Hand-over after the visit to the bagging plant

The customer fills 50 kg paper sacks of minerals and stacks them by hand. They want a four-axis palletizing robot with a bag gripper, complete on its own stand. They run it and mend it themselves, so a fitter must be able to change a motor without taking the arm apart, and wear parts must come from any bearing dealer.

- Capacity: 160 kg, gripper included, at 3.05 m from the turning centre.
- Sacks up to 850 x 500 mm, 120 to 160 mm thick, 400 an hour, with a swing of about 110° each way.
- Pick-up from a roller conveyor with rollers at 112 mm pitch and 35 mm gaps.
- Pallets 150 mm high on the floor, stacked to 1.8 m, farthest sack centres 2.5 m out. They stand all round, so it must turn 180° each way.
- Bay for stand and cables: 1.9 x 1.4 m. Headroom: 4.5 m.
- Supply: 400 V three-phase, 9 kW, and air at 6 bar. A sack must stay held if either fails.
- Heavy dust: IP54 for drives and electrics.
- End stops must catch the loaded arm at full speed, and also if it falls.
- Other tools will follow, so the tool face is ISO 9409-1, 125 mm pitch circle.
- The robot moves between lines by truck, without stand and gripper: 1,500 kg at most, forks 200 x 80 mm that spread to 1,250 mm between centres.

We expect 300 a year. It is a middle-priced machine: cost matters, but a stopped line costs them more. We saw, cut, weld, machine, paint and assemble in house, and buy from foundries, forges, moulders, extruders, gear cutters, grinders and the usual drive and pneumatics suppliers.

# The design

**From sack to shoulder height**

The gripper sets the heights. Its fingers end 784 mm below the tool face and dip to about 814 mm as they open. Over a 150 mm pallet the wrist pivot, 232 mm above the tool face, must come down to 150 + 814 + 232 = 1,196 mm. To cross a 1.8 m stack with 100 mm to spare it must rise to 2,916 mm.

A robot with its foot on the floor has its shoulder at 780 mm and lifts the wrist to 780 + 1,250 + 361 = 2,391 mm at most, which is too low. A seat at 1,300 mm puts the shoulder at 2,080 mm, close to the middle of the two heights. The arms are 1,250 and 1,350 mm long. With 280 mm from turning axis to shoulder and 260 mm from wrist to tool axis, the reach is 3.12 m at shoulder height.

**Keeping weight off the elbow**

A motor and reducer at the elbow weigh about 95 kg and would add 95 x 9.81 x 1.25 = 1,165 N m to the shoulder drive. That is more than its margin, even after crediting the rod that they save. So both drives sit on the turret: one turns the lower arm, the other a crank whose rod turns the forearm.

A powered wrist tilt would hold the tool level, but it is one more drive to mend. Two levelling rods, as long as the arms beside them, do it without power.

A spring balancer would relieve the shoulder, but it wears and needs care. I leave it out and cast both arms and the wrist in A356 aluminium. Iron with the same walls weighs 2.6 times as much, and 57 kg more at the elbow would use up the margin.

**Torque, axis by axis**

- **Lower arm.** Payload and links ask an estimated 4,700 N m with the arm level. The motor gives 35 x 185 x 0.85 = 5,500 N m and the reducer is rated at 5,400. The brake holds 72 x 185 = 13,300 N m. Fifteen M16 screws carry about 15 x 110 kN x 0.1 x 0.12 m = 20 kN m by friction, against a peak of 13.5.
- **Forearm.** It asks an estimated 2,700 N m of an equal drive. The rod's pins stand 460 mm back and 70 mm up. That offset keeps the rod about 22° from its dead point at both ends of the elbow's range, with a lever of at least 172 mm. Peak torque then puts 13,500 / 0.172 = 78 kN in the rod; its spherical roller bearings take 90 kN static.
- **Turret.** The motor stands off the axis and drives through 66/22 spur gears and a 45:1 hollow reducer: 35 x 135 x 0.85 = 4,000 N m, with the reducer rated at 3,920. The loaded arm at full reach carries 6.3 kJ at 130°/s, so its inertia is about 2,450 kg m². At rated torque a 110° swing takes 2.2 s. The reducer's own bearings carry the whole robot. The payload alone tilts them with 160 x 9.81 x 3.05 = 4.8 kN m and the arms roughly double that, but both shoulder drives at peak bring 27 kN m, so the supplier must confirm the tilt rating for that.
- **Tool.** The drive gives 410 N m. Sack and gripper have roughly 9 kg m², so it can reach 410 / 9 = 46 rad/s² against the turret's 1.6: ample torque.

**Castings, pins and plate**

At 300 a year, sand patterns pay and permanent dies don't. Base and motor flanges are grey iron; turret, turntable, crank, rods and elbow plate are ductile iron. Castings get draft, and 3 mm of stock on machined faces. The forearm is 1.93 m long, too long for most machining centres, so a box jig guides the drills for its three axes. Conical seats place its shafts, and its hub faces stay as cast.

The arm's pins and shafts are turned from 42CrMo4 and ground. Elbow, wrist and elbow plate share one size of tapered roller bearing, and the four levelling-rod eyes share one roller bearing. Sheet covers and brackets are cut by laser, and most are bent.

**A full turn, and what ends it**

A fixed stop would cost the width of its lug out of the full circle. Instead a lug under the turntable pushes a sliding dog 57 mm to either side, where it meets an aluminium tube. The tube folds at 135 kN over 56 mm, which takes 7.5 kJ against the arm's 6.3 kJ, and is then replaced. Polyurethane buffers end the movements of lower arm and forearm; only the control limits the tool's turn.

**Holding a paper sack**

Side clamps would need 981 / (2 x 0.3) = 1.6 kN on each side for a sack lifted at 1 g, enough to burst paper. Eight 18 mm stainless fingers at 112 mm pitch pass between the rollers and carry the sack from below, while a pad presses it down. With 2 kN on the set, a finger loaded at its tip sees 250 N x 250 mm / 573 mm³ = 109 MPa, and 304 steel yields at about 200.

Each jaw cylinder works a toggle that stands 8° past centre when shut, so the load cannot open the jaw without air.

**The stand**

It is welded from hollow section. Four pads are faced to one level after welding, because welding would pull pads that were faced before. Both shoulder drives at peak tilt it with 27 kN m, and a crash into the turning stop twists it with 135 x 0.32 = 43 kN m. A diagonal in each side takes the twist. I expect its twisting frequency above 20 Hz with the arm stretched out, still to be measured.

**Lines through the joints**

Trunks lie in a loop in the base and rise through the hollow reducer in a 78 mm acetal bush. On the turret a splitter gives each line its own plug or fitting. Clamps on both sides of shoulder, elbow and wrist hold the lines, with slack between them. The encoders' battery sits on the robot's side of the plugs, so unplugging the robot loses no position.

**Building and mending**

The stand comes first, then base, first reducer, turntable, gears and turret. Lower arm and crank go between the cheeks together, and their reducers enter from outside. Forearm, elbow plate, rear levelling rod, wrist, front levelling rod and gripper follow.

Motors, reducers, bearings, seals, cylinders and valves are bought. The three large motors are alike, about 25 kg each, and each comes off with its gear. The brake leaves with the motor, and a loose prop can slip, so a 16 mm pin from the robot's kit locks lower arm or crank before its motor comes off. It passes through the rim of the right cheek into the lower arm, standing upright with the forearm level, or into the crank, with the forearm hanging plumb, and its tab is screwed to a thread in the rim. The crank lies 44 mm nearer to the rim than the arm does, so each has a pin of its own length, marked with its name; the crank's pin would not reach the arm. The weight has hardly any lever there. A push of 500 N at the wrist puts 500 x 1.25 / 0.218 = 2.9 kN on the pin and bends it, over 67 mm, with 2,900 x 67 / 402 = 480 MPa, which tempered 42CrMo4 stands; an 8 mm pin, as the other axes have for mastering, would see eight times as much. If the motor is dead, a hoist brings the arm there with the brake released. Pivot shafts have a thread to draw them by.

**Check against the brief**

- 160 kg at 3.05 m: the reach is met, 3.12 m; the torque holds by estimate, with 13 % in hand on the lower arm, to be tested. A gripper of about 60 kg and a 50 kg sack make 110 kg.
- Sacks: met. At the sack's height there is 662 mm between the fingers, and the pad closes on 86 to 186 mm.
- Rollers: met for the gaps, with 8.5 mm on each side of a finger. The open jaws also need about 0.93 m between the conveyor's side frames, to be checked on site.
- 400 an hour: to be tested. Two swings take 4.4 of the 9 s. Fast moves run the motors above their rated-torque speed, so heating decides.
- Stack and distance: met, 2.81 m at the bottom layer and 2.98 m over the stack.
- 180° each way: met, with 2° more before the dog meets a tube.
- Bay: met, about 1.77 x 1.26 m with cables and lifting pockets. Headroom: met, about 4.03 m.
- 9 kW: missed in peaks. At full load and top speed the lower arm alone takes 4.7 kN m x 1.92 rad/s = 9.0 kW before losses, and the turret comes on top. The control must cap their sum, or the customer must say whether the supply bears short peaks. The mean is to be tested. Air at 6 bar: met, the cylinders are made for 10.
- Sack held without power or air: to be tested. Toggles and brakes hold it, and as air on the wrong side would drive the jaws open in a power cut, the jaw valve returns by spring and is piped so that it keeps them shut without current.
- IP54: to be tested on motors, gears, plugs and box. The gripper's valves and sensors have no rating in the model yet and must be ordered to IP54. The arms' hollows are open to dust.
- End stops: at full speed with the motors cut off, the turning stop and the shoulder's buffers (1.4 kJ against 0.95) hold on paper, to be tested. A turret motor still pushing at its peak adds 9.8 kN m x 0.056 / 0.32 = 1.7 kJ, 8.0 in all: missed. The tube must grow, or the driver must surely cut out first; the shoulder's buffers are still to be worked out for this case. Missed at the elbow: judged by their volume, its two small buffers take about 0.2 kJ each, and an overrun brings up to 0.95. For a free fall with drive and brake both lost, missed: the arm brings about 3.2 kJ from a lean of 47° and 4.7 from upright (3,760 N at the elbow, 1.25 m down), and the buffer takes about 2.7 before metal meets metal. A fall can also end on the elbow's buffers or the crank's, so before release all of them must grow to catch it and be tested, horn included. That may cost some elbow range, but the elbow must still open to 150°, where the reach is 280 + 2,511 + 260 = 3,051 mm. The model still has the smaller buffers.
- Tool face: met, six M10 on 125 mm, an 80 mm recess and a 10 mm dowel hole.
- Truck: about 1,250 kg with its pockets, by estimate, to be weighed. The pockets are 234 x 94 mm inside, 1,118 mm between centres: met. The junction box stands 44 mm behind one pocket, so it comes off first if the forks reach further.
- Motor change: met by layout; the time is to be tested.
- Wear parts from any dealer: met for the joints' bearings and seals, missed for the reducers, which come only from their maker. Before release the customer must say whether a spare of each of the three sizes on the shelf will do. The drive rod's PTFE washers, 40.2 x 100 x 3 mm, are no stock size either and must become one.
- Price: not costed.

design.py (build123d, millimetres) builds the pieces and their assembly, and ends with product, the parts list, where each made piece names the folder of its shop programs. Its other words: bodies: what moves as one, the first standing still; joins: how the copies of a body hold; joints: a tree, each at 0 in the pose drawn; stops: copies that meet at the end of a range; loops: pins that close a linkage; couples: gears, screws, belts and cables; followers: pushed along until they touch; cables: drawn only; order: each copy with the way it comes from, and how far; show: about six seconds of the product at work; stands: false if it is held, hung or bolted down; mounted: what a wall, door or bench holds; pushed: stays until it is moved on; carries: the load of its use; yearly: how many are made in a year; spec: the ratings, loads, sizes and flows of such a product; drives: what moves each axis; tools: tool points with their payload. Part 1 of 7:

FILE: design.py
"""Four-axis palletizing robot, 160 kg with its gripper at 3.05 m, on its table and with its bag gripper. It works inside a fence.

Links are drawn with x along the link, y to the robot's left and z up when the link points forward.
"""
import functools
import math
from typing import NamedTuple

from build123d import *


# ---------------------------------------------------------------- axes and links
SEAT_LEVEL = 1300  # of the robot on its table
SHOULDER_OUT, SHOULDER_UP = 280, 780
LOWER_ARM, FOREARM = 1250, 1350
WRIST_OUT, WRIST_DOWN = 260, 232
TAIL = (-460, 70)  # the drive rod's pins, from the shoulder on the crank and from the elbow on the forearm
REAR_PIN = (-300, 160)  # the rear levelling rod's pins, from the shoulder and from the elbow
FRONT_PIN = (390, 290)  # the front levelling rod's pins, from the elbow and from the wrist pivot
DRIVE_ROD_Y, FRONT_ROD_Y, REAR_ROD_Y = -120, 180, 365
SWING, LEAN, DROP = -25, 47, 63
SWING_RANGE, LEAN_RANGE, DROP_RANGE, TWIST_RANGE = (-180, 180), (-45, 90), (-15.5, 120), (-360, 360)  # kept by the controller
ELBOW_RANGE = (31, 167)  # the controller also keeps the angle between the two arms
OVERRUN = 2  # degrees from each limit of axes 1 to 3 and of the elbow to its buffer
HORN_OVERRUN = 1  # the same at the shoulder stop, whose buffers need the rest of the free travel
MASTER_DROP = 90  # axis 3 is mastered with the forearm plumb, the other axes at 0

# ---------------------------------------------------------------- shop practice
STOCK = 3  # on the machined faces of castings
DRAFT = 2
LEAD_IN = 1
PRESS = 0.02  # interference of bearing seats and pins
SLIP = 0.05  # play of spigots, taken off the shaft
KEYED = 0.02  # play of a keyed hub on a motor's shaft
PUSH = 0.02  # play of ground shafts that are pushed in by hand
TIGHT = 0.06  # interference of steel in aluminium, which must last when both are warm
ZERO_PIN = 8  # the pin that an axis is mastered with, through two reamed holes in line
LOCK_PIN = 16  # the same for axes 2 and 3, where it also locks lower arm or crank while the motor is off
PITCH = {3: 0.5, 4: 0.7, 5: 0.8, 6: 1, 8: 1.25, 10: 1.5, 12: 1.75, 16: 2, 17: 1, 20: 2.5, 22: 1.5, 23: 1, 32: 1.5, 40: 1.5, 45: 1.5}
TAP_DRILL = {3: 2.5, 4: 3.3, 5: 4.2, 6: 5, 8: 6.8, 10: 8.5, 12: 10.2, 16: 14, 20: 17.5}
CLEAR = {3: 3.4, 4: 4.5, 5: 5.5, 6: 6.6, 8: 9, 10: 11, 12: 13.5, 16: 17.5, 20: 22}
HEAD = {3: 5.5, 4: 7, 5: 8.5, 6: 10, 8: 13, 10: 16, 12: 18, 16: 24, 20: 30}  # ISO 4762
COUNTERBORE = {6: 11, 8: 15, 10: 18, 12: 20, 16: 26, 20: 36}
FLAT_HEAD = {6: 13.44}  # ISO 10642
FIXTURE_HOLE = 6.6  # holds a large casting on the machine's table
UP, DOWN, LEFT, RIGHT, AHEAD, BACK = (0, 0, 1), (0, 0, -1), (0, 1, 0), (0, -1, 0), (1, 0, 0), (-1, 0, 0)


class Holes(NamedTuple):
    """Like holes: their mouths, the way into the metal, the size and the depth at that size."""
    at: list
    way: tuple
    d: float
    depth: float
    kind: str = "drill"  # drill, tap, ream, or spot for a flat bottom
    through: bool = False
    under: float = 0  # how much deeper than the reamer the drill goes
    sink: float = 0  # diameter of a 90 degree seat at the mouth


class Seat(NamedTuple):
    """A machined face of a casting, with the steps (diameter, depth) of the bore in it."""
    at: tuple
    way: tuple
    face: float
    steps: tuple
    groove: tuple = ()  # diameter, depth, width


class Round(NamedTuple):
    """A turned piece: steps (diameter, from, to) along z; inside, a diameter of 0 is solid metal."""
    outside: tuple
    inside: tuple = ()
    chamfer: float = LEAD_IN
    cone: tuple = ()  # z and size of an outer corner that is a 90 degree seat


def polar(r, angle, centre=(0, 0)):
    return centre[0] + r * math.cos(math.radians(angle)), centre[1] + r * math.sin(math.radians(angle))


def swung(point, angle):
    """A point turned about the origin."""
    return polar(math.hypot(*point), math.degrees(math.atan2(point[1], point[0])) + angle)


def circle_z(pcd, count, z, start=0, centre=(0, 0)):
    return [(*polar(pcd / 2, start + 360 * k / count, centre), z) for k in range(count)]


def circle_y(pcd, count, y, start=0, centre=(0, 0)):
    return [(x, y, z) for x, z, _ in circle_z(pcd, count, 0, start, centre)]


def side(point, y):
    return point[0], y, point[1]


def facing(point, way):
    """The place at point whose z points along way."""
    return Location(Plane(origin=point, x_dir=LEFT if abs(way[0]) > 0.9 else AHEAD, z_dir=way))


def revolved(points):
    """The solid of an outline (diameter, z) about z."""
    return Solid.revolve(Face(Wire.make_polygon([(d / 2, 0, z) for d, z in points])), 360, Axis.Z)


def grooved(steps, k, sign):
    """Whether step k is a groove between its neighbours."""
    return 0 < k < len(steps) - 1 and steps[k][2] - steps[k][1] < 5 and all(sign * (steps[n][0] - steps[k][0]) > 0 for n in (k - 1, k + 1))


def stepped(steps, chamfer, inside=False, cone=()):
    """The outline (diameter, z) of a row of steps, with every outer corner chamfered."""
    sign, points = (-1 if inside else 1), []
    for k, (d, start, end) in enumerate(steps):
        rise = [sign * (d - steps[n][0]) / 2 if 0 <= n < len(steps) else 2 * chamfer for n in (k - 1, k + 1)]
        a, b = (min(chamfer, r / 2, (end - start) / 3) if d and not grooved(steps, n, sign) else 0 for r, n in zip(rise, (k - 1, k + 1)))
        if cone and not inside:
            a, b = (cone[1] if z == cone[0] and size > 0 else size for size, z in ((a, start), (b, end)))
        points += [(d - 2 * sign * a, start), (d, start + a)] if a > 0.1 else [(d, start)]
        points += [(d, end - b), (d - 2 * sign * b, end)] if b > 0.1 else [(d, end)]
    return points


def section_of(shape):
    """The half section of a turned piece, on Plane.XZ."""
    outer = stepped(shape.outside, shape.chamfer, cone=shape.cone)
    inner = stepped(shape.inside or ((0, outer[0][1], outer[-1][1]),), shape.chamfer, True)
    return Face(Wire.make_polygon([(d / 2, 0, z) for d, z in outer + inner[::-1]]))


def core_drill(holes):
    """The drill that goes ahead of a tap or a reamer."""
    return {"tap": TAP_DRILL.get(holes.d), "ream": round(holes.d) - (0.5 if holes.d > 8 else 0.2)}.get(holes.kind, holes.d)


def hole_depth(holes):
    """How deep the drill's full diameter goes."""
    return holes.depth + (0 if holes.through else 3 * PITCH[holes.d] if holes.kind == "tap" else holes.under)


def drilled(*groups):
    """What drills, taps and reamers take away."""
    tools = []
    for h in groups:
        core = core_drill(h)
        if h.through:
            outline = [(h.d, h.depth + 1), (0, h.depth + 1)]
        elif h.kind == "spot":
            outline = [(h.d, h.depth), (0, h.depth)]
        else:
            corners = dict.fromkeys([(h.d, h.depth), (core, h.depth), (core, hole_depth(h))])
            outline = [*corners, (0, hole_depth(h) + 0.3 * core)]
        rim = h.sink or (h.d + 1) * (h.kind == "ream")
        mouth = [(0, -1), (rim, -1), (rim, 0), (h.d, (rim - h.d) / 2)] if rim else [(0, -1), (h.d, -1)]
        tool = revolved(mouth + outline)
        tools += [tool.moved(facing(p, h.way)) for p in h.at]
    return tools


def bored(*seats):
    """What facing and boring take away."""
    tools = []
    for s in seats:
        outline = [(0, -3 * STOCK), (s.face, -3 * STOCK), (s.face, 0)]
        if s.steps:
            outline += [(s.steps[0][0] + 2 * LEAD_IN, 0)]
            for (d, depth), top in zip(s.steps, [LEAD_IN, *(step[1] for step in s.steps)]):
                outline += [(d, top), (d, depth)]
        tools.append(revolved([*outline, (0, outline[-1][1])]).moved(facing(s.at, s.way)))
        if s.groove:
            d, depth, width = s.groove
            tools.append(Solid.make_cylinder(d / 2, width, Plane.XY.offset(depth - width)).moved(facing(s.at, s.way)))
    return tools


def cored(*seats):
    """The sand cores of these bores, each with its tapered print."""
    cores = []
    for s in seats:
        mouth = s.steps[0][0] - 2 * STOCK
        outline, top = [(0, -30), (mouth - 4, -30), (mouth, -STOCK)], -STOCK
        for k, (d, depth) in enumerate(s.steps):
            end = depth + STOCK + 1 if k == len(s.steps) - 1 else depth - STOCK
            outline += [(d - 2 * STOCK, top), (d - 2 * STOCK, end)][not k:]
            top = end
        cores.append(revolved([*outline, (0, top)]).moved(facing(s.at, s.way)))
    return cores


def rounded_face(points, radius):
    face = Face(Wire.make_polygon(points))
    return face.fillet_2d(radius, face.vertices()) if radius else face


def slab(outline, y0, y1, radius=0):
    """An outline (x, z) with round corners, from y0 to y1."""
    return Solid.extrude(rounded_face([(x, y0, z) for x, z in outline], radius), Vector(0, y1 - y0, 0))


def drum(centre, r, y0, y1, parting=0, edge=8):
    """A round boss along y that narrows from the parting, with round edges."""
    lean = math.tan(math.radians(DRAFT))
    crown = [(r, 0, parting)] if y0 + edge < parting < y1 - edge else []
    corners = [(r - lean * abs(y - parting), 0, y) for y in (y0, y1)]
    face = Face(Wire.make_polygon([(0, 0, y0), corners[0], *crown, corners[1], (0, 0, y1)]))
    face = face.fillet_2d(edge, [v for v in face.vertices() if v.X > 1 and min(abs(v.Z - y0), abs(v.Z - y1)) < 1e-6])
    return Solid.revolve(face, 360, Axis.Z).moved(facing(side(centre, 0), LEFT) * Rot(0, 0, 200))


def box_section(x, y0, y1, z0, z1, r, mid, draft):
    """A section with round corners whose top and bottom fall away from the parting at y = mid."""
    a, edges = math.radians(draft), []
    corners = []
    for y, sy, z, sz in ((y1, 1, z1, 1), (y1, 1, z0, -1), (y0, -1, z0, -1), (y0, -1, z1, 1)):
        cy = y - sy * r
        cz = z - sz * (abs(cy - mid) * math.tan(a) + r / math.cos(a))
        arc = [Vector(x, cy + sy * r * math.sin(t), cz + sz * r * math.cos(t)) for t in (a, (a + math.pi / 2) / 2, math.pi / 2)]
        corners.append(arc if sy == sz else arc[::-1])
    for ridge, (first, second) in ((z1, corners[:2]), (z0, corners[2:])):
        edges += [Edge.make_line((x, mid, ridge), first[0]), Edge.make_three_point_arc(*first), Edge.make_line(first[2], second[0]),
                  Edge.make_three_point_arc(*second), Edge.make_line(second[2], (x, mid, z0 + z1 - ridge))]
    return Wire(edges)


def faired(rows, step=25):
    """Rows at even steps, on curves that pass through the given rows and never overshoot them."""
    rates = [[(v - u) / (b[0] - a[0]) for u, v in zip(a, b)] for a, b in zip(rows, rows[1:])]
    slopes = [rates[0], *([2 * p * q / (p + q) if p * q > 0 else 0 for p, q in zip(a, b)] for a, b in zip(rates, rates[1:])), rates[-1]]
    count, out = round((rows[-1][0] - rows[0][0]) / step), []
    for i in range(count + 1):
        x = rows[0][0] + (rows[-1][0] - rows[0][0]) * i / count
        k = min(sum(r[0] <= x for r in rows), len(rows) - 1) - 1
        h = rows[k + 1][0] - rows[k][0]
        t = (x - rows[k][0]) / h
        out.append([(1 + 2 * t) * (1 - t) ** 2 * a + t * (1 - t) ** 2 * h * p + t * t * (3 - 2 * t) * b + t * t * (t - 1) * h * q
                    for a, b, p, q in zip(rows[k], rows[k + 1], slopes[k], slopes[k + 1])])
    return out


def hull(rows, wall=0, span=None, at=Plane.XY, draft=DRAFT, kinked=False):
    """A body along x through rows (x, y0, y1, z0, z1, corner radius, parting); with wall, the room inside it over span."""
    rows = [(*r, 0)[:7] for r in rows]
    rows = rows if kinked else faired(rows)
    if wall:
        rows = [(x, y0 + wall, y1 - wall, z0 + wall, z1 - wall, max(r - wall, 8), mid) for x, y0, y1, z0, z1, r, mid in rows if span[0] <= x <= span[1]]
    return Solid.make_loft([at * box_section(*r, draft) for r in rows], ruled=kinked)


UPRIGHT = Plane(origin=(0, 0, 0), x_dir=UP, z_dir=BACK)  # rows (z, y0, y1, -front, -rear)


def spur_outline(teeth, module, backlash):
    """An involute spur gear at 20 degrees, with a tooth on +x."""
    pitch, pressure = module * teeth / 2, math.radians(20)
    base, root, tip = pitch * math.cos(pressure), pitch - 1.25 * module, pitch + module

    def half(r):
        roll = math.acos(min(base / r, 1))
        return math.degrees((math.pi * module / 2 - backlash) / (2 * pitch) + math.tan(pressure) - pressure - math.tan(roll) + roll)

    low, step, edges = max(base, root), 360 / teeth, []
    radii = (low, (low + tip) / 2, tip)
    for k in range(teeth):
        rise, fall = ([(*polar(r, k * step + s * half(r)), 0) for r in radii] for s in (-1, 1))
        feet = [(*polar(root, a), 0) for a in (k * step - half(low), k * step + half(low), (k + 1) * step - half(low))]
        edges += [Edge.make_three_point_arc(*rise), Edge.make_three_point_arc(rise[2], (*polar(tip, k * step), 0), fall[2]),
                  Edge.make_three_point_arc(*fall[::-1]), Edge.make_three_point_arc(feet[1], (*polar(root, (k + 0.5) * step), 0), feet[2])]
        if low > root:
            edges += [Edge.make_line(feet[0], rise[0]), Edge.make_line(fall[0], feet[1])]
    return Face(Wire(edges))


def turned(shape, *holes):
    with BuildPart() as piece:
        revolve(section_of(shape), Axis.Z)
        if holes:
            add(drilled(*holes), mode=Mode.SUBTRACT)
    return piece.part


def both_walls(points, y, wall):
    """Fixture holes in line through two walls whose outer faces lie at y and -y."""
    return [Holes([side(p, s * y) for p in points], (0, -s, 0), FIXTURE_HOLE, wall, through=True) for s in (1, -1)]


def counterbored(points, way, size, length, sunk):
    """Screw holes through length, with the heads sunk."""
    return [Holes(points, way, CLEAR[size], length, through=True), Holes(points, way, COUNTERBORE[size], sunk, "spot")]


class Flat(NamedTuple):
    """A piece cut from plate: its outline (x, y, corner radius), and the round holes (x, y, diameter) that are cut with it."""
    outline: list
    thick: float
    cut: list = []
    holes: list = []  # drilled afterwards
    windows: list = []  # outlines that are cut out of it


def outline_face(outline):
    face = Face(Wire.make_polygon([(x, y, 0) for x, y, _ in outline]))
    for x, y, r in outline:
        if r:
            face = face.fillet_2d(r, [v for v in face.vertices() if math.hypot(v.X - x, v.Y - y) < 1e-6])
    return face


def oblong(x0, x1, y0, y1, r):
    return [(x0, y0, r), (x1, y0, r), (x1, y1, r), (x0, y1, r)]


def cut_plate(flat):
    with BuildPart() as plate:
        extrude(outline_face(flat.outline), amount=flat.thick, dir=UP)
        for x, y, d in flat.cut:
            with Locations((x, y, flat.thick)):
                Hole(d / 2)
        for window in flat.windows:
            extrude(outline_face(window), amount=flat.thick, dir=UP, mode=Mode.SUBTRACT)
        if flat.holes:
            add(drilled(*flat.holes), mode=Mode.SUBTRACT)
    return plate.part


class Bar(NamedTuple):
    """A sawn length of flat bar or, with a wall, of hollow section, along z about the origin."""
    w: float
    h: float
    length: float
    wall: float = 0
    holes: list = []


def sawn(bar):
    with BuildPart() as piece:
        with BuildSketch():
            if bar.wall:
                RectangleRounded(bar.w, bar.h, 2 * bar.wall)
                RectangleRounded(bar.w - 2 * bar.wall, bar.h - 2 * bar.wall, bar.wall, mode=Mode.SUBTRACT)
            else:
                Rectangle(bar.w, bar.h)
        extrude(amount=bar.length / 2, both=True)
        if bar.holes:
            add(drilled(*bar.holes), mode=Mode.SUBTRACT)
    return piece.part


def folded(points, thick, plane):
    """The section of a sheet whose outer face runs through points, bending to the left, with an inside radius of one thickness."""
    ways = [(Vector(b) - Vector(a)).normalized() for a, b in zip(points, points[1:])]
    normals = [Vector(-w.Y, w.X) for w in ways]
    inner = [Vector(p) + (a + b) * (thick / (1 + a.dot(b))) for p, a, b in zip(points, normals[:1] + normals, normals + normals[-1:])]
    bend = lambda k: 0 < k < len(points) - 1
    return plane * outline_face([(*p, 2 * thick * bend(k)) for k, p in enumerate(points)] + [(p.X, p.Y, thick * bend(k)) for k, p in enumerate(inner)][::-1])


def tapped(*groups):
    """The threads of a bought piece, for the parts list."""
    return [{"male": False, "d": h.d, "pitch": PITCH[h.d], "from": list(p), "to": list(Vector(p) + Vector(h.way) * h.depth)} for h in groups for p in h.at]


# ---------------------------------------------------------------- bought drives and bearings
class Motor(NamedTuple):
    square: float
    frame: float  # length without the end shield
    length: float
    spigot: float
    pcd: float
    screw: int
    flange: float
    shaft: float
    reach: float  # of the shaft
    key: float
    stem: float  # how far the plug sockets stand off the axis; 0 if they point straight out
    plug: int  # thread of the power plug
    rotor: float  # its diameter, as a share of the stator's


class Reducer(NamedTuple):
    """z runs from the output face into the unit."""
    length: float
    nose: float
    front: float  # diameter of the case before its flange
    rear: float  # and behind it
    flange: tuple  # diameter, from, to
    ring: tuple  # pitch circle, count and size of the case screws
    output: tuple  # pitch circle and size of the output screws
    angles: tuple  # where they lie, from midway between two crank shafts
    dowels: tuple  # pitch circle, size, depth and angles of the dowels in the output face
    case_dowel: int  # midway between two case screws
    hollow: float
    sun: float
    cranks: float  # pitch circle of the three crank shafts


BIG_MOTOR = Motor(176, 200, 250, 114.3, 200, 12, 18, 35, 70, 10, 185, 40, 0.7)
WRIST_MOTOR = Motor(130, 140, 180, 110, 145, 8, 12, 22, 45, 6, 0, 23, 0.6)
ENCODER_PLUG, PLUGS = 17, {40: (50, 66), 23: (28, 44), 17: (22, 40)}  # thread: diameter, length; no encoder plug fits a power socket
SWING_REDUCER = Reducer(135, 340, 400, 420, (500, 95, 115), (465, 20, 16), (300, 16), (-17, 0, 17), (300, 12, 16, (94,)), 12, 142, 140, 222)
ARM_REDUCER = Reducer(136, 280, 320, 320, (370, 103, 128), (346, 16, 12), (240, 16), (-27, -13.5, 0, 13.5, 27), (170, 20, 24, (180,)), 12, 60, 40, 148)
WRIST_REDUCER = Reducer(68, 128, 150, 146, (196, 20, 40), (178, 12, 8), (104, 10), (-15, 15), (70, 8, 22, (180,)), 8, 38, 22, 60)
CLOCKING_PIN, WRIST_DOWEL = (12, 16, 14), (8, 11, 19)  # diameter, shank, head; relieved, as a spigot centres each piece that they clock
SWING_RATIO, ARM_RATIO, WRIST_RATIO = 45, 185, 57
EYE_BEARING, EYE_RING = (30, 62, 29), (30, 62, 28)  # bore, outside, width of NUTR30X and of its outer ring, in the levelling rods
DRIVE_BEARING = (40, 80, 28)  # BS2-2208-2RS, 90 kN static; it swivels as the cranked drive rod bends
TAPER_BEARING = (45, 85, 32)  # ISO 355, 33209
TAPER_CUP = 25
FOOT_BEARING = (120, 180, 28)  # 6024-2RS C4
IDLER_BEARING = (25, 52, 20.6)  # 3205
PINION_BEARING = (20, 42, 12)  # 6004
PIVOT_SEAL, PLATE_SEAL, TUBE_SEAL = (60, 85, 8), (60, 90, 8), (100, 120, 12)  # DIN 3760; the lips of the first two point away from their bearings, so that old grease passes out under them
CIRCLIPS = {52: (55, 2.15, 2), 62: (65, 2.15, 2), 80: (83.5, 2.65, 2.5), 85: (88.5, 3.15, 3)}  # DIN 472, by bore: groove diameter, groove width, thickness
SHAFT_CLIPS = {10: (9.6, 1.1, 1, 1.8), 12: (11.5, 1.1, 1, 1.8), 25: (23.9, 1.3, 1.2, 3)}  # DIN 471, by shaft: groove diameter, groove width, thickness, breadth
SHAFT_CLIP = SHAFT_CLIPS[IDLER_BEARING[0]]
BUFFER_D, BUFFER_H, BUFFER_STUD = 40, 25, (10, 12)  # polyurethane, on a steel plate with a stud; between the two arms
FALL_D, FALL_H, FALL_STUD = 80, 80, (12, 16)
BLOCK_BUFFER, BUFFER_SOLE = (70, 50, 60), 6  # polyurethane for 1.4 kJ, on a steel plate with a screw hole; an overrun of axis 2 or 3 brings 0.95 kJ
LUG_DRAFT = 1.5


def output_angles(r):
    return [middle + step for middle in (60, 180, 300) for step in r.angles]


def output_screws(r, turn=0):
    return [polar(r.output[0] / 2, a + turn) for a in output_angles(r)]


def output_dowels(r):
    return [polar(r.dowels[0] / 2, a) for a in r.dowels[3]]


def buffer_stud(at, way):
    return Holes([at], way, BUFFER_STUD[0], BUFFER_STUD[1] + 6, "tap")


# ---------------------------------------------------------------- base
FOOT_SQUARE, FOOT_THICK, FOOT_CORNER = 720, 36, 50
DRUM_D, DRUM_TOP, DRUM_WALL, DRUM_FLANGE = 550, 170, 18, 34
ANCHOR_PITCH, ANCHOR_SPOT = (640, 540), 2
ANCHORS = [(sx * a / 2, sy * b / 2) for a, b in (ANCHOR_PITCH, ANCHOR_PITCH[::-1]) for sx in (-1, 1) for sy in (-1, 1)]
BASE_DOWELS = [(-255, -255), (255, 255)]
POCKET_Y, POCKET_SEAT, POCKET_SCREW_X, POCKET_PAD = 132, 40, (302, 334), 66
POCKET_PADS = [(sx * sum(POCKET_SCREW_X) / 2, sy * POCKET_Y) for sx in (-1, 1) for sy in (-1, 1)]
PANEL_FACE, PANEL_Z, PANEL_BOSS, PANEL_WINDOW = 346, 90, 344, (290, 72)  # the connector box at the back of the drum
PANEL_SCREWS = [(sx * 158, sz * 32) for sx in (-1, 1) for sz in (-1, 1)]
STOP_R, STOP_SCREW_X, STOP_PIN = 320, (-135, -50, 50, 135), (25, 50)  # the stop of axis 1 stands on that box, and a pin takes its thrust
FLOOR_TOP, FLOOR_THICK, FLOOR_D, FLOOR_PCD = 17, 10, 510, 488  # the trunks slide on a floor that closes the drum
FLOOR_HOLES = Holes(circle_z(FLOOR_PCD, 4, FLOOR_TOP, 45), UP, 6, 14, "tap")
FLOOR_WASHER = (6.4, 18, 1.6)  # ISO 7093, under every head that bears on that floor
EARTH_AT = (-215, 270)
BASE_EARTH = Holes([(*EARTH_AT, FOOT_THICK)], DOWN, 6, 12, "tap")
BASE_SEAT = Seat((0, 0, DRUM_TOP), DOWN, DRUM_D + 10, ((SWING_REDUCER.rear, DRUM_FLANGE + 1),))
BASE_PADS = [Seat((x, y, POCKET_SEAT), DOWN, POCKET_PAD + 6, ()) for x, y in POCKET_PADS]
BASE_RING = Holes(circle_z(*SWING_REDUCER.ring[:2], DRUM_TOP, 9), DOWN, 16, DRUM_FLANGE + 1, "tap", True)
PANEL_HOLES = Holes([(x, PANEL_FACE, PANEL_Z + z) for x, z in PANEL_SCREWS], RIGHT, 6, 14, "tap")
BASE_CLOCK = Holes([(SWING_REDUCER.ring[0] / 2, 0, DRUM_TOP)], DOWN, SWING_REDUCER.case_dowel, 18, "ream")
BASE_HOLES = [
    BASE_RING,
    Holes([(x, y, FOOT_THICK) for x, y in ANCHORS], DOWN, CLEAR[20], FOOT_THICK, through=True),
    Holes([(x, y, FOOT_THICK) for x, y in ANCHORS], DOWN, COUNTERBORE[20], ANCHOR_SPOT, "spot"),
    Holes([(x, y, 0) for x, y in BASE_DOWELS], UP, 20, FOOT_THICK, "ream", True),
    Holes([(sx * x, sy * POCKET_Y, POCKET_SEAT) for sx in (-1, 1) for sy in (-1, 1) for x in POCKET_SCREW_X], DOWN, 12, 24, "tap"),
    Holes([(x, STOP_R, DRUM_TOP) for x in STOP_SCREW_X], DOWN, 16, 30, "tap"),
    Holes([(0, STOP_R, DRUM_TOP)], DOWN, STOP_PIN[0], STOP_PIN[1] / 2 + 1, "ream"),
    PANEL_HOLES, BASE_CLOCK, BASE_EARTH, FLOOR_HOLES]


@functools.cache
def base_casting():
    lean = (DRUM_TOP - FOOT_THICK) * math.tan(math.radians(DRAFT))
    room, bore = DRUM_D - 2 * DRUM_WALL, SWING_REDUCER.rear - 2 * STOCK
    with BuildPart() as casting:
        with BuildSketch(Plane.XY.offset(-STOCK)):
            RectangleRounded(FOOT_SQUARE, FOOT_SQUARE, FOOT_CORNER)
        extrude(amount=FOOT_THICK + STOCK, taper=DRAFT)
        fillet(casting.edges().group_by(Axis.Z)[-1], 5)
        add(revolved([(0, FOOT_THICK), (DRUM_D + lean, FOOT_THICK), (DRUM_D - lean, DRUM_TOP + STOCK), (0, DRUM_TOP + STOCK)]))
        fillet([e for e in casting.edges().filter_by(GeomType.CIRCLE) if abs(e.radius - (DRUM_D + lean) / 2) < 0.1], 6)
        with BuildSketch(Plane.XY.offset(FOOT_THICK)):
            with Locations(*POCKET_PADS):
                Circle(POCKET_PAD / 2)
        extrude(amount=POCKET_SEAT + STOCK - FOOT_THICK, taper=10)
        with BuildSketch(Plane.XY.offset(FOOT_THICK)):
            with Locations((0, PANEL_FACE + 2 * STOCK)):
                RectangleRounded(PANEL_BOSS + 2 * STOCK, 156, 6, align=(Align.CENTER, Align.MAX))
        extrude(amount=DRUM_TOP + STOCK - FOOT_THICK, taper=LUG_DRAFT)
        with BuildSketch(Plane.XZ.offset(-FOOT_SQUARE / 2)):
            with Locations((0, PANEL_Z)):
                RectangleRounded(*PANEL_WINDOW, 12)
        extrude(amount=FOOT_SQUARE / 2, mode=Mode.SUBTRACT)
        add(revolved([(0, -STOCK), (room + lean, -STOCK), (room - lean, DRUM_TOP - DRUM_FLANGE - 8), (room - lean - 16, DRUM_TOP - DRUM_FLANGE),
                      (bore, DRUM_TOP - DRUM_FLANGE), (bore - 3, DRUM_TOP + STOCK), (0, DRUM_TOP + STOCK)]), mode=Mode.SUBTRACT)
        with BuildSketch(Plane.XY.offset(FLOOR_TOP)):
            with PolarLocations(FLOOR_PCD / 2 + 6, 4, 45):
                RectangleRounded(30, 18, 8)
        extrude(amount=30)
    return casting.part


def make_base():
    with BuildPart() as base:
        add(base_casting())
        split(bisect_by=Plane.XY)
        split(bisect_by=Plane.XY.offset(DRUM_TOP), keep=Keep.BOTTOM)
        with Locations((0, PANEL_FACE, POCKET_SEAT)):
            Box(PANEL_BOSS + 10, 10, DRUM_TOP, align=(Align.CENTER, Align.MIN, Align.MIN), mode=Mode.SUBTRACT)
        add(bored(BASE_SEAT, *BASE_PADS), mode=Mode.SUBTRACT)
        add(drilled(*BASE_HOLES), mode=Mode.SUBTRACT)
    return base.part


# The connector plate closes the box. Its x is the base's, and its y points down.
POWER_AT, SIGNAL_AT, AIR_AT, DRAIN_AT, CELL_AT = (69, 0), (-29, 0), (-73, -17), (-73, 17), (-116, 0)
POWER_FLANGE, POWER_WINDOW, POWER_SCREWS = (140, 43, 4), (112, 35), [(sx * 65, sy * 16) for sx in (-1, 1) for sy in (-1, 1)]  # rectangular connector, size 24B
GLAND_HOLE, FITTING_HOLE, PANEL_THICK = 32.5, 16.5, 5
CONNECTOR_PLATE = Flat(oblong(-167, 167, -47, 47, 8), PANEL_THICK, [(*SIGNAL_AT, GLAND_HOLE), (*CELL_AT, GLAND_HOLE), (*AIR_AT, FITTING_HOLE), (*DRAIN_AT, FITTING_HOLE), *((*p, CLEAR[6]) for p in PANEL_SCREWS)],
                       [Holes([(POWER_AT[0] + x, y, PANEL_THICK) for x, y in POWER_SCREWS], DOWN, 4, PANEL_THICK, "tap", True)],
                       [oblong(POWER_AT[0] - POWER_WINDOW[0] / 2, POWER_AT[0] + POWER_WINDOW[0] / 2, -POWER_WINDOW[1] / 2, POWER_WINDOW[1] / 2, 2)])

# A clamp on the floor and one on the turret hold the trunks on both sides of axis 1
TRUNKS = {"power": (24, 22, 56), "signal": (16, 6, 94), "brake": (8, -16, 56), "air": (10, -22, 94)}  # diameter, x and z in the clamp
TRUNK_CLAMP, TRUNK_FOOT, TRUNK_SCREW_X, FLOOR_CLAMP_Y = (96, 24, 112), (130, 8), (-57, 57), 170
BASE_FLOOR_HOLES = Holes([(x, y, FLOOR_THICK) for x, y, _ in FLOOR_HOLES.at] + [(x, FLOOR_CLAMP_Y, FLOOR_THICK) for x in TRUNK_SCREW_X], DOWN, CLEAR[6], FLOOR_THICK, through=True)

# The stop of axis 1 is a trailing one: a lug under the turntable pushes the dog along its bar to either buffer, so that the axis keeps a whole turn.
# Each buffer is an aluminium tube that folds at 135 kN over 56 mm and is then replaced: 7.5 kJ, against the 6.3 kJ of the loaded arm at full reach and speed.
STOP_WIDTH, STOP_WALL, STOP_FLOOR, STOP_TOP, STOP_CHEEK, STOP_CORNER, STOP_BAR_D, STOP_BAR_Z = 100, 10, 30, 100, 30, 11, 40, 68  # heights over the base's top
DOG_LENGTH, DOG_WIDTH, DOG_TOP, DOG_PLAY = 50, 75, 123, 0.5
SWING_LUG, SWING_LUG_R = 40, 355  # its width and its outer end
CRUSH_D, CRUSH_WALL, CRUSH_LENGTH = 50, 4, 80
DOG_TRAVEL = round((SWING_LUG + DOG_LENGTH) / 2 + SWING_LUG_R * math.radians(OVERRUN))
STOP_GAP = 2 * (DOG_TRAVEL + CRUSH_LENGTH) + DOG_LENGTH
STOP_LENGTH, SWING_ZERO_X, SWING_ZERO_IN = STOP_GAP + 2 * STOP_CHEEK, (STOP_GAP + STOP_CHEEK) / 2, 35
STOP_LEVEL = STOP_FLOOR - STOP_TOP / 2
BAR_LOCK = Holes([(0, STOP_TOP / 2, -SWING_ZERO_X)], RIGHT, 8, STOP_TOP - STOP_BAR_Z - STOP_BAR_D / 2 + 1, "tap", True)  # a set screw holds the bar
STOP_BLOCK = Bar(STOP_WIDTH, STOP_TOP, STOP_LENGTH, 0, [
    *counterbored([(0, STOP_LEVEL, x) for x in STOP_SCREW_X], RIGHT, 16, STOP_FLOOR, 17),
    *(Holes([(0, STOP_BAR_Z - STOP_TOP / 2, s * STOP_LENGTH / 2)], (0, 0, -s), STOP_BAR_D, STOP_CHEEK, through=True) for s in (1, -1)),
    Holes([(0, -STOP_TOP / 2, 0)], LEFT, STOP_PIN[0], STOP_FLOOR, "ream", True), Holes([(-SWING_ZERO_IN, STOP_TOP / 2, SWING_ZERO_X)], RIGHT, ZERO_PIN, 10, "ream"), BAR_LOCK])
DOG_HEIGHT = DOG_TOP - STOP_FLOOR - DOG_PLAY
STOP_DOG = Bar(DOG_WIDTH, DOG_LENGTH, DOG_HEIGHT, 0, [Holes([(0, DOG_LENGTH / 2, STOP_BAR_Z - DOG_TOP + DOG_HEIGHT / 2)], RIGHT, STOP_BAR_D + DOG_PLAY, DOG_LENGTH, through=True)])
STOP_BAR = Round(((STOP_BAR_D - SLIP, -STOP_LENGTH / 2, STOP_LENGTH / 2),))


def make_connector_plate():
    return cut_plate(CONNECTOR_PLATE)


def make_base_floor():
    with BuildPart() as floor:
        Cylinder(FLOOR_D / 2, FLOOR_THICK, align=(Align.CENTER, Align.CENTER, Align.MIN))
        add(drilled(BASE_FLOOR_HOLES), mode=Mode.SUBTRACT)
    return floor.part


def make_stop_block():
    with BuildPart() as block:
        add(sawn(STOP_BLOCK))
        with BuildSketch(Plane.XZ.offset(-STOP_LEVEL)):
            RectangleRounded(STOP_WIDTH - 2 * STOP_WALL, STOP_GAP, STOP_CORNER)
        extrude(amount=-STOP_TOP, mode=Mode.SUBTRACT)
    return block.part


def make_swing_buffer():
    with BuildPart() as tube:
        with BuildSketch():
            Circle(CRUSH_D / 2)
            Circle(CRUSH_D / 2 - CRUSH_WALL, mode=Mode.SUBTRACT)
        extrude(amount=CRUSH_LENGTH)
    return tube.part


def make_stop_dog():
    return sawn(STOP_DOG)


def make_stop_bar():
    return turned(STOP_BAR)


# ---------------------------------------------------------------- turntable, which holds the gears of axis 1
CARRIER_TOP = DRUM_TOP + SWING_REDUCER.flange[2]
NECK = ((464, 212), (488, 286))  # diameter and height, below and above
NECK_BORE, TURNTABLE_D, TURNTABLE_RIM, TURNTABLE_UNDER, TURNTABLE_FACE = 420, 740, (300, 314), 298, 320
GEAR_FLOOR, GEAR_FROM, GEAR_WIDTH, DECK = 324, 327, 28, 360
MODULE, CENTRE_TEETH, IDLER_TEETH, PINION_TEETH, BACKLASH = 3, 66, 50, 22, 0.1
GEAR_LINE = -110  # the way from axis 1 to its motor
IDLER_AT = polar(MODULE * (CENTRE_TEETH + IDLER_TEETH) / 2, GEAR_LINE)
PINION_AT = polar(MODULE * (CENTRE_TEETH + 2 * IDLER_TEETH + PINION_TEETH) / 2, GEAR_LINE)
GEAR_ROOMS = [((0, 0), 244), (IDLER_AT, 168), (PINION_AT, 84)]
DECK_RINGS = [((0, 0), 334), (IDLER_AT, 208), (PINION_AT, 132)]
DECK_REAR, DECK_FRONT, DECK_HALF, DECK_BAND = -170, 222, 240, 22
FRONT_SCREWS = [(170, 160), (170, -160)]
IDLER_SCREWS = [(-166, -160), (10, -256)]  # in lugs on both sides of the idler, they keep the joint round the gear rooms shut
CORNER_SCREWS, CORNER_BOSS = [(-138, 160), *FRONT_SCREWS, *IDLER_SCREWS], 44
TURRET_PIN_AT, TURRET_PIN = (IDLER_AT[0], 222), (12, 17, 10)  # diameter, shank, head; the turret turns about the idler's pin until it drops onto this relieved one
DECK_BOSSES = [*((p, CORNER_BOSS) for p in CORNER_SCREWS), *(((DECK_FRONT - 28, y), 40) for _, y in FRONT_SCREWS), (TURRET_PIN_AT, 32)]  # in the deck's pocket
SWING_SCREWS = output_screws(SWING_REDUCER, GEAR_LINE)
GUARD_D, GUARD_THICK, GUARD_SPAN = (584, 730), 20, 36  # the black segment, the cam for a cell's zone switch
GUARD_SCREWS = [polar(325, a) for a in (-28, 0, 28)]
SWING_LUG_UNDER = DRUM_TOP + STOP_TOP + 4
TURNTABLE_SEAT = Seat((0, 0, CARRIER_TOP - 5), UP, 380, ((SWING_REDUCER.nose, 5), (146, GEAR_FLOOR - CARRIER_TOP + 6)))
PINION_SEAT = Seat((*PINION_AT, GEAR_FLOOR), DOWN, 50, ((PINION_BEARING[1] + PRESS, PINION_BEARING[2] + 1), (32, PINION_BEARING[2] + 3)))  # the bearing floats, and comes out with the motor
SWING_DRAIN = Holes([(PINION_AT[0] - DECK_RINGS[2][1] / 2, PINION_AT[1], GEAR_FLOOR + 8)], AHEAD, 8, 26, "tap", True)  # of the gear rooms
SWING_CLOCK = Holes([(*swung((x, -y), GEAR_LINE), CARRIER_TOP) for x, y in output_dowels(SWING_REDUCER)], UP, SWING_REDUCER.dowels[1], 16, "ream")
TURNTABLE_FIXTURE = Holes([(*polar(335, a), TURNTABLE_FACE) for a in (90, 180, 300)], DOWN, FIXTURE_HOLE, 30, through=True)
DECK_PIN_SEATS = [Seat((*IDLER_AT, GEAR_FLOOR), DOWN, 24, ((20, 17),)), Seat((*TURRET_PIN_AT, DECK), DOWN, 16, ((TURRET_PIN[0], TURRET_PIN[1] + 1),))]  # bored in one set-up, as are their mates in the turret
GUARD_THREADS = Holes([(*p, TURNTABLE_FACE) for p in GUARD_SCREWS], DOWN, 10, 24, "tap")
TURNTABLE_HOLES = [
    Holes([(*p, DECK) for p in SWING_SCREWS], DOWN, CLEAR[16], DECK - CARRIER_TOP, through=True),
    Holes([(*p, DECK) for p in CORNER_SCREWS], DOWN, 16, 28, "tap"),
    GUARD_THREADS._replace(at=GUARD_THREADS.at[::2], depth=28, through=True), GUARD_THREADS._replace(at=GUARD_THREADS.at[1:2]),  # the middle one ends in the lug
    Holes([(SWING_ZERO_IN - STOP_R, SWING_ZERO_X, TURNTABLE_FACE)], DOWN, ZERO_PIN, 24, "ream", True),
    SWING_CLOCK, SWING_DRAIN]


def deck_outline(grow=0):
    with BuildSketch() as outline:
        with Locations(((DECK_REAR + DECK_FRONT) / 2, 0)):
            RectangleRounded(DECK_FRONT - DECK_REAR + 2 * grow, 2 * DECK_HALF + 2 * grow, 30)
        for centre, d in DECK_RINGS[1:]:
            with Locations(centre):
                Circle(d / 2 + grow)
        with Locations(*IDLER_SCREWS):
            Circle(CORNER_BOSS / 2 + grow)
    return outline.sketch


@functools.cache
def turntable_casting():
    hub = TURNTABLE_SEAT.at[2] - STOCK
    with BuildPart() as casting:
        add(revolved([(0, TURNTABLE_UNDER), (240, TURNTABLE_UNDER), (252, TURNTABLE_UNDER - 6), (254, hub), (368, hub), (374, TURNTABLE_UNDER), (NECK_BORE - 12, TURNTABLE_UNDER), (NECK_BORE, TURNTABLE_UNDER - 8), (NECK_BORE + 6, NECK[0][1]),
                      NECK[0], (NECK[0][0] + 4, 252), NECK[1], (NECK[1][0] + 24, 294), (TURNTABLE_D - 2, TURNTABLE_RIM[0]), (TURNTABLE_D, sum(TURNTABLE_RIM) / 2),
                      (TURNTABLE_D - 2, TURNTABLE_RIM[1]), (TURNTABLE_D - 10, TURNTABLE_FACE), (0, TURNTABLE_FACE)]))
        lug = outline_face(oblong(NECK[0][0] / 2 - 6, SWING_LUG_R, -SWING_LUG / 2 - 1, SWING_LUG / 2 + 1, 6))
        extrude(Plane.XY.offset(TURNTABLE_RIM[1]) * lug, amount=TURNTABLE_RIM[1] - SWING_LUG_UNDER, dir=DOWN, taper=LUG_DRAFT)
        with BuildSketch(Plane.XY.offset(TURNTABLE_FACE)):
            with Locations(((DECK_REAR + DECK_FRONT) / 2, 0)):
                RectangleRounded(DECK_FRONT - DECK_REAR, 2 * DECK_HALF, 30)
        extrude(amount=DECK + STOCK - TURNTABLE_FACE, taper=DRAFT)
        pocket = outline_face(oblong(DECK_REAR - 40, DECK_FRONT - DECK_BAND, DECK_BAND - DECK_HALF, DECK_HALF - DECK_BAND, 12))
        extrude(Plane.XY.offset(DECK + STOCK) * pocket, amount=DECK + STOCK - GEAR_FLOOR, dir=DOWN, taper=DRAFT, mode=Mode.SUBTRACT)
        for centre, d in DECK_RINGS + DECK_BOSSES:
            add(revolved([(0, TURNTABLE_FACE), (d, TURNTABLE_FACE), (d - 2, DECK + STOCK), (0, DECK + STOCK)]).moved(Pos(centre)))
        for (centre, d), stock in zip(GEAR_ROOMS, (0, STOCK, STOCK)):
            add(revolved([(0, GEAR_FLOOR + stock), (d - 2 * stock - 3, GEAR_FLOOR + stock), (d - 2 * stock, DECK + STOCK), (0, DECK + STOCK)]).moved(Pos(centre)), mode=Mode.SUBTRACT)
        add(revolved([(0, hub), (140, hub), (138, sum(TURNTABLE_RIM) / 2), (140, GEAR_FLOOR + STOCK), (0, GEAR_FLOOR + STOCK)]), mode=Mode.SUBTRACT)
    return casting.part


def make_turntable():
    with BuildPart() as turntable:
        add(turntable_casting())
        split(bisect_by=Plane.XY.offset(DECK), keep=Keep.BOTTOM)
        with BuildSketch(Plane.XY.offset(GEAR_FLOOR)):
            for centre, d in GEAR_ROOMS[1:]:
                with Locations(centre):
                    Circle(d / 2)
        extrude(amount=DECK - GEAR_FLOOR, mode=Mode.SUBTRACT)
        add(bored(TURNTABLE_SEAT, PINION_SEAT, *DECK_PIN_SEATS), mode=Mode.SUBTRACT)
        add(drilled(TURNTABLE_FIXTURE, *TURNTABLE_HOLES), mode=Mode.SUBTRACT)
    return turntable.part


# ---------------------------------------------------------------- turret
SHOULDER = (SHOULDER_OUT, SHOULDER_UP)
TURRET_FLOOR, BRIDGE_TOP = 386, 585
CHEEK_R, CHEEK_IN, CHEEK_OUT, CHEEK_WEB = 202, 190, 305, 212
CHEEK_RIM, RIM_R = (232, 22), 218  # on the right cheek: radius, width; where its holes lie
RIM_FACE, RIM_ZERO = -CHEEK_IN - CHEEK_RIM[1], 92.5  # the hole through which axes 2 and 3 are mastered and locked
LEDGE_R, LEDGE_Y, LEDGE_WIDTH = 232, (158, -158), 66  # two buffers in the trough meet the heels of lower arm and crank
LEDGE = [(SHOULDER_OUT, 490), (SHOULDER_OUT, BRIDGE_TOP), (380, BRIDGE_TOP), (292, 490)]
LEDGE_HOLES = [buffer_stud((SHOULDER_OUT, y, SHOULDER_UP - LEDGE_R), AHEAD) for y in LEDGE_Y]
# The shoulder stop is a horn, cast in one with the right cheek and the bridge. Its inner buffer meets the crank's toe when the forearm hangs furthest back, and its outer one the lower arm's finger.
HORN_TILT, HORN_TOUCH, HORN_Y, TOE_R, FINGER_R = -13, -20, (-212, -130), 207, 296  # it is drawn about axis 2 and then tilted; the level of both buffers' faces; their levers
TOE_SEAT, FINGER_SEAT = HORN_TOUCH - BLOCK_BUFFER[2], HORN_TOUCH - FALL_H
HORN = [(176, TOE_SEAT), (248, TOE_SEAT), (248, FINGER_SEAT), (341, FINGER_SEAT), (341, -126), (105, -222), (112, -176)]


def on_horn(x, z):
    return tuple(a + b for a, b in zip(SHOULDER, swung((x, z), HORN_TILT)))


TOE_STUD = buffer_stud(side(on_horn(TOE_R, TOE_SEAT), LEDGE_Y[1]), side(polar(1, HORN_TILT - 90), 0))
FINGER_STUD = Holes([side(on_horn(FINGER_R, FINGER_SEAT), sum(HORN_Y) / 2)], TOE_STUD.way, FALL_STUD[0], FALL_STUD[1] + 4, "tap")
OUTPUT_Y = 177  # the output faces of the shoulder reducers
MOTOR_Y, COLUMN_TOP, COLUMN_D, COLUMN_BORE = 346, 600, 126, 90
TURRET_ROWS = [(DECK + 4, -238, 238, -220, -60, 24), (415, -240, 240, -228, -60, 24), (500, -258, 258, -312, -60, 24), (588, -280, 280, -398, -62, 24),
               (670, -296, 296, -460, -80, 24), (750, -296, 296, -471, -110, 24)]
CHEEK_WINDOW = [(88, 430), (182, 430), (362, 606), (108, 664), (88, 590)]
CHEEK_RIB = [(192, TURRET_FLOOR), (208, TURRET_FLOOR), (208, SHOULDER_UP), (192, SHOULDER_UP)]
COLUMN_WEB = (-234, -216, 455)  # ties the motor column to the right cheek: its faces and its top
REAR_WALL = [(DECK_REAR + 4, DECK + 4), (90, DECK + 4), (90, 730), (-105, 672), (DECK_REAR + 4, 545)]
BRACKET_X, BRACKET_Y, BRACKET_PAD = SHOULDER_OUT + REAR_PIN[0], 262, (150, 505, 660)  # width, from, to
BRACKET_SCREWS = [(BRACKET_X + dx, z) for dx in (-52, 52) for z in (530, 635)]
BRACKET_DOWELS = [(BRACKET_X + dx, 582) for dx in (-52, 52)]
CHEEK_SEATS = [Seat(side(SHOULDER, s * CHEEK_OUT), (0, -s, 0), 2 * CHEEK_R + 6, ((ARM_REDUCER.flange[0] + 2, 25), (ARM_REDUCER.front, 56))) for s in (1, -1)]
COLUMN_SEAT = Seat((*PINION_AT, COLUMN_TOP), DOWN, 250, ((BIG_MOTOR.spigot, 6),))
TUBE_SEAT = Seat((0, 0, DECK), UP, 130, ((TUBE_SEAL[1], TUBE_SEAL[2]), (106, TURRET_FLOOR - DECK + 1)))
SPLITTER_AT, SPLITTER = (-38, 215, 470), (150, 60, 130)  # the harness divides on the left wall
TURRET_CLAMP_AT, TURRET_STAY_AT, STAY_SCREWS = (-8, 92, TURRET_FLOOR), Pos(95, -38, TURRET_FLOOR) * Rot(0, 0, 90), [(12, -18), (12, 18)]
TURRET_WASHER = (17, 30, 3)  # ISO 7089, hardened
TURRET_SPOTS = Holes([(*p, TURRET_FLOOR) for p in SWING_SCREWS + CORNER_SCREWS], DOWN, TURRET_WASHER[1] + 2, TURRET_WASHER[2], "spot")
TURRET_SCREW_HOLES = Holes([(*p, DECK) for p in SWING_SCREWS + CORNER_SCREWS], UP, 20, TURRET_FLOOR - DECK, through=True)  # the cutter of the spot faces passes through them


def stay_holes(place, depth=12, through=False):
    """The threads under the foot of a clamp's stay."""
    return Holes([tuple((place * Pos(p)).position) for p in STAY_SCREWS], tuple(-Plane(place).z_dir), 6, depth, "tap", through)


TURRET_FIXTURE_Z = Holes([(-150, 60, TURRET_FLOOR), (125, 165, TURRET_FLOOR), (125, -165, TURRET_FLOOR)], DOWN, FIXTURE_HOLE, TURRET_FLOOR - DECK + STOCK, through=True)
TURRET_FIXTURE_Y = both_walls([(125, 465), (125, 575), (240, 535)], CHEEK_WEB, CHEEK_WEB - CHEEK_IN + 8)
CHEEK_RINGS = [Holes(circle_y(*ARM_REDUCER.ring[:2], s * (CHEEK_OUT - 25), 180 / ARM_REDUCER.ring[1], SHOULDER), (0, -s, 0), 12, 26, "tap") for s in (1, -1)]
CHEEK_CLOCKS = [Holes([(SHOULDER_OUT + s * ARM_REDUCER.ring[0] / 2, s * (CHEEK_OUT - 25), SHOULDER_UP)], (0, -s, 0), ARM_REDUCER.case_dowel, 18, "ream") for s in (1, -1)]
IDLER_SEAT = Seat((*IDLER_AT, DECK), UP, 50, ((IDLER_BEARING[0], 17),))  # on the upper end of the idler's pin
TURRET_PIN_SEAT = Seat((*TURRET_PIN_AT, DECK), UP, 16, ((TURRET_PIN[0], TURRET_PIN[2] + 3),))
SPLITTER_SCREWS = Holes([(SPLITTER_AT[0] + dx, BRACKET_Y - 22, SPLITTER_AT[2]) for dx in (-50, 50)], RIGHT, CLEAR[8], 25, through=True)
COLUMN_HOLES = Holes(circle_z(BIG_MOTOR.pcd, 4, COLUMN_TOP, 45, PINION_AT), DOWN, 12, 24, "tap", True)
SWING_FILL = Holes([(PINION_AT[0] - COLUMN_D / 2, PINION_AT[1], TURRET_FLOOR + 30)], AHEAD, 8, 20, "tap", True)

TURRET_HOLES = [
    *CHEEK_RINGS,
    stay_holes(TURRET_STAY_AT), Holes([(TURRET_CLAMP_AT[0] + x, *TURRET_CLAMP_AT[1:]) for x in TRUNK_SCREW_X], DOWN, 6, 14, "tap"),
    COLUMN_HOLES, SPLITTER_SCREWS, SWING_FILL,
    Holes([side(p, BRACKET_Y) for p in BRACKET_SCREWS], RIGHT, 16, 28, "tap"),
    Holes([side(p, BRACKET_Y) for p in BRACKET_DOWELS], RIGHT, 12, 18, "ream"),
    *CHEEK_CLOCKS, *LEDGE_HOLES, TOE_STUD, FINGER_STUD,
    Holes([side(polar(RIM_R, RIM_ZERO, SHOULDER), RIM_FACE)], LEFT, LOCK_PIN, CHEEK_RIM[1], "ream", True),
    Holes([side(polar(RIM_R, a, SHOULDER), RIM_FACE) for a in range(10, 101, 15)], LEFT, 10, CHEEK_RIM[1], "tap", True)]  # for further stops, where a cell narrows the range


@functools.cache
def turret_casting():
    top = SHOULDER_UP + 2 * CHEEK_R
    trough = [(TURRET_FLOOR, -CHEEK_IN, CHEEK_IN, -200, 0, 16), (422, -CHEEK_IN, CHEEK_IN, -208, 0, 16), (500, -CHEEK_IN, CHEEK_IN, -284, 0, 16), (BRIDGE_TOP + 20, -CHEEK_IN, CHEEK_IN, -384, 0, 16)]
    with BuildPart() as casting:
        add(hull(TURRET_ROWS, at=UPRIGHT, draft=3))
        for s in (1, -1):
            add(slab(CHEEK_WINDOW, s * CHEEK_WEB, s * MOTOR_Y, 22) - slab(CHEEK_RIB, -MOTOR_Y, MOTOR_Y), mode=Mode.SUBTRACT)
        add(hull(trough, at=UPRIGHT, draft=3), mode=Mode.SUBTRACT)
        add(Solid.extrude(rounded_face([(0, y, z) for y, z in ((-CHEEK_IN - 1, BRIDGE_TOP), (CHEEK_IN + 1, BRIDGE_TOP), (CHEEK_IN + 1, top), (-CHEEK_IN - 1, top))], 30), Vector(600, 0, 0)), mode=Mode.SUBTRACT)
        add([slab(LEDGE, y - LEDGE_WIDTH / 2, y + LEDGE_WIDTH / 2, 4) for y in LEDGE_Y])
        add(slab([on_horn(*p) for p in HORN], *HORN_Y, 4))
        extrude(Plane.XY.offset(DECK - STOCK) * deck_outline(), amount=TURRET_FLOOR - DECK + STOCK)
        add(slab(REAR_WALL, SPLITTER_AT[1], BRACKET_Y - 22, 20))
        add(slab([(PINION_AT[0], DECK + 4), (84, DECK + 4), (84, COLUMN_WEB[2]), (PINION_AT[0], COLUMN_WEB[2])], *COLUMN_WEB[:2], 6))
        with BuildSketch(Plane.XZ.offset(-BRACKET_Y - STOCK)):
            with Locations((BRACKET_X, sum(BRACKET_PAD[1:]) / 2)):
                RectangleRounded(BRACKET_PAD[0] + 4, BRACKET_PAD[2] - BRACKET_PAD[1] + 4, 14)
        extrude(amount=30)
        for s in (1, -1):
            add(drum(SHOULDER, CHEEK_R, *sorted((s * CHEEK_IN, s * (CHEEK_OUT + STOCK))), s * CHEEK_IN, 7))
        rim = [polar(r, a, SHOULDER) for r, a in ((CHEEK_R - 20, -30), (CHEEK_RIM[0], -28), (CHEEK_RIM[0], 40), (CHEEK_RIM[0], 108), (CHEEK_R - 20, 114))]
        with BuildSketch(Plane.XZ.offset(CHEEK_IN)):
            with BuildLine():
                ThreePointArc(*rim[1:4])
                Polyline(rim[3], rim[4], rim[0], rim[1])
            make_face()
        extrude(amount=CHEEK_RIM[1])
        add(revolved([(0, DECK), (COLUMN_D, DECK), (COLUMN_D, COLUMN_TOP - 55), (COLUMN_D + 36, COLUMN_TOP - 20), (0, COLUMN_TOP - 20)]).moved(Pos(PINION_AT)))
        with BuildSketch(Plane.XY.offset(COLUMN_TOP - 22)):
            with Locations(PINION_AT):
                RectangleRounded(BIG_MOTOR.square, BIG_MOTOR.square, 16)
        extrude(amount=22 + STOCK)
        add(Solid.make_cylinder(COLUMN_BORE / 2, COLUMN_TOP, Plane(origin=(*PINION_AT, DECK - 10))), mode=Mode.SUBTRACT)
        add(cored(*CHEEK_SEATS, TUBE_SEAT), mode=Mode.SUBTRACT)
        for s in (1, -1):
            add(revolved([(0, CHEEK_IN - 5), (330, CHEEK_IN - 5), (330, CHEEK_OUT - 62), (310, CHEEK_OUT - 44), (0, CHEEK_OUT - 44)]).moved(facing(side(SHOULDER, 0), (0, s, 0))), mode=Mode.SUBTRACT)
    return casting.part


def make_turret():
    with BuildPart() as turret:
        add(turret_casting())
        split(bisect_by=Plane.XY.offset(DECK))
        with Locations((BRACKET_X, BRACKET_Y + STOCK, sum(BRACKET_PAD[1:]) / 2)):
            Box(BRACKET_PAD[0] + 5, 2 * STOCK, BRACKET_PAD[2] - BRACKET_PAD[1] + 5, mode=Mode.SUBTRACT)
        add(bored(*CHEEK_SEATS, COLUMN_SEAT, TUBE_SEAT, IDLER_SEAT, TURRET_PIN_SEAT), mode=Mode.SUBTRACT)
        add(drilled(TURRET_FIXTURE_Z, *TURRET_FIXTURE_Y, TURRET_SCREW_HOLES, TURRET_SPOTS, *TURRET_HOLES), mode=Mode.SUBTRACT)
    return turret.part


# ---------------------------------------------------------------- pins of the levelling rods, and the bracket for the first of them
EYE_WIDTH, PIN_D, BOSS_LENGTH, BOSS_GAP = 40, 40, 85, 5
PIN_FLANGE, PIN_PCD = (88, 10), 66
LEVER_BOSS_LENGTH = 70  # on the wrist, where the pin's flange passes beside the forearm
BOSS_NEAR = EYE_WIDTH / 2 + BOSS_GAP  # from a rod's middle to its boss


def pin_boss(centre, rod_y, sign, r, length=BOSS_LENGTH):
    """Seats and holes of a boss on that side of its rod: the flange's face, the face toward the rod, the screws."""
    far, near = rod_y + sign * (BOSS_NEAR + length), rod_y + sign * BOSS_NEAR
    return (Seat(side(centre, far), (0, -sign, 0), 2 * r + 6, ((PIN_D, length + 1),)), Seat(side(centre, near), (0, sign, 0), 2 * r + 6, ()),
            Holes(circle_y(PIN_PCD, 3, far, 90, centre), (0, -sign, 0), 8, 16, "tap"))


LUG, LUG_R, BRACKET_FOOT = (BRACKET_X, SHOULDER_UP + REAR_PIN[1]), 52, 26
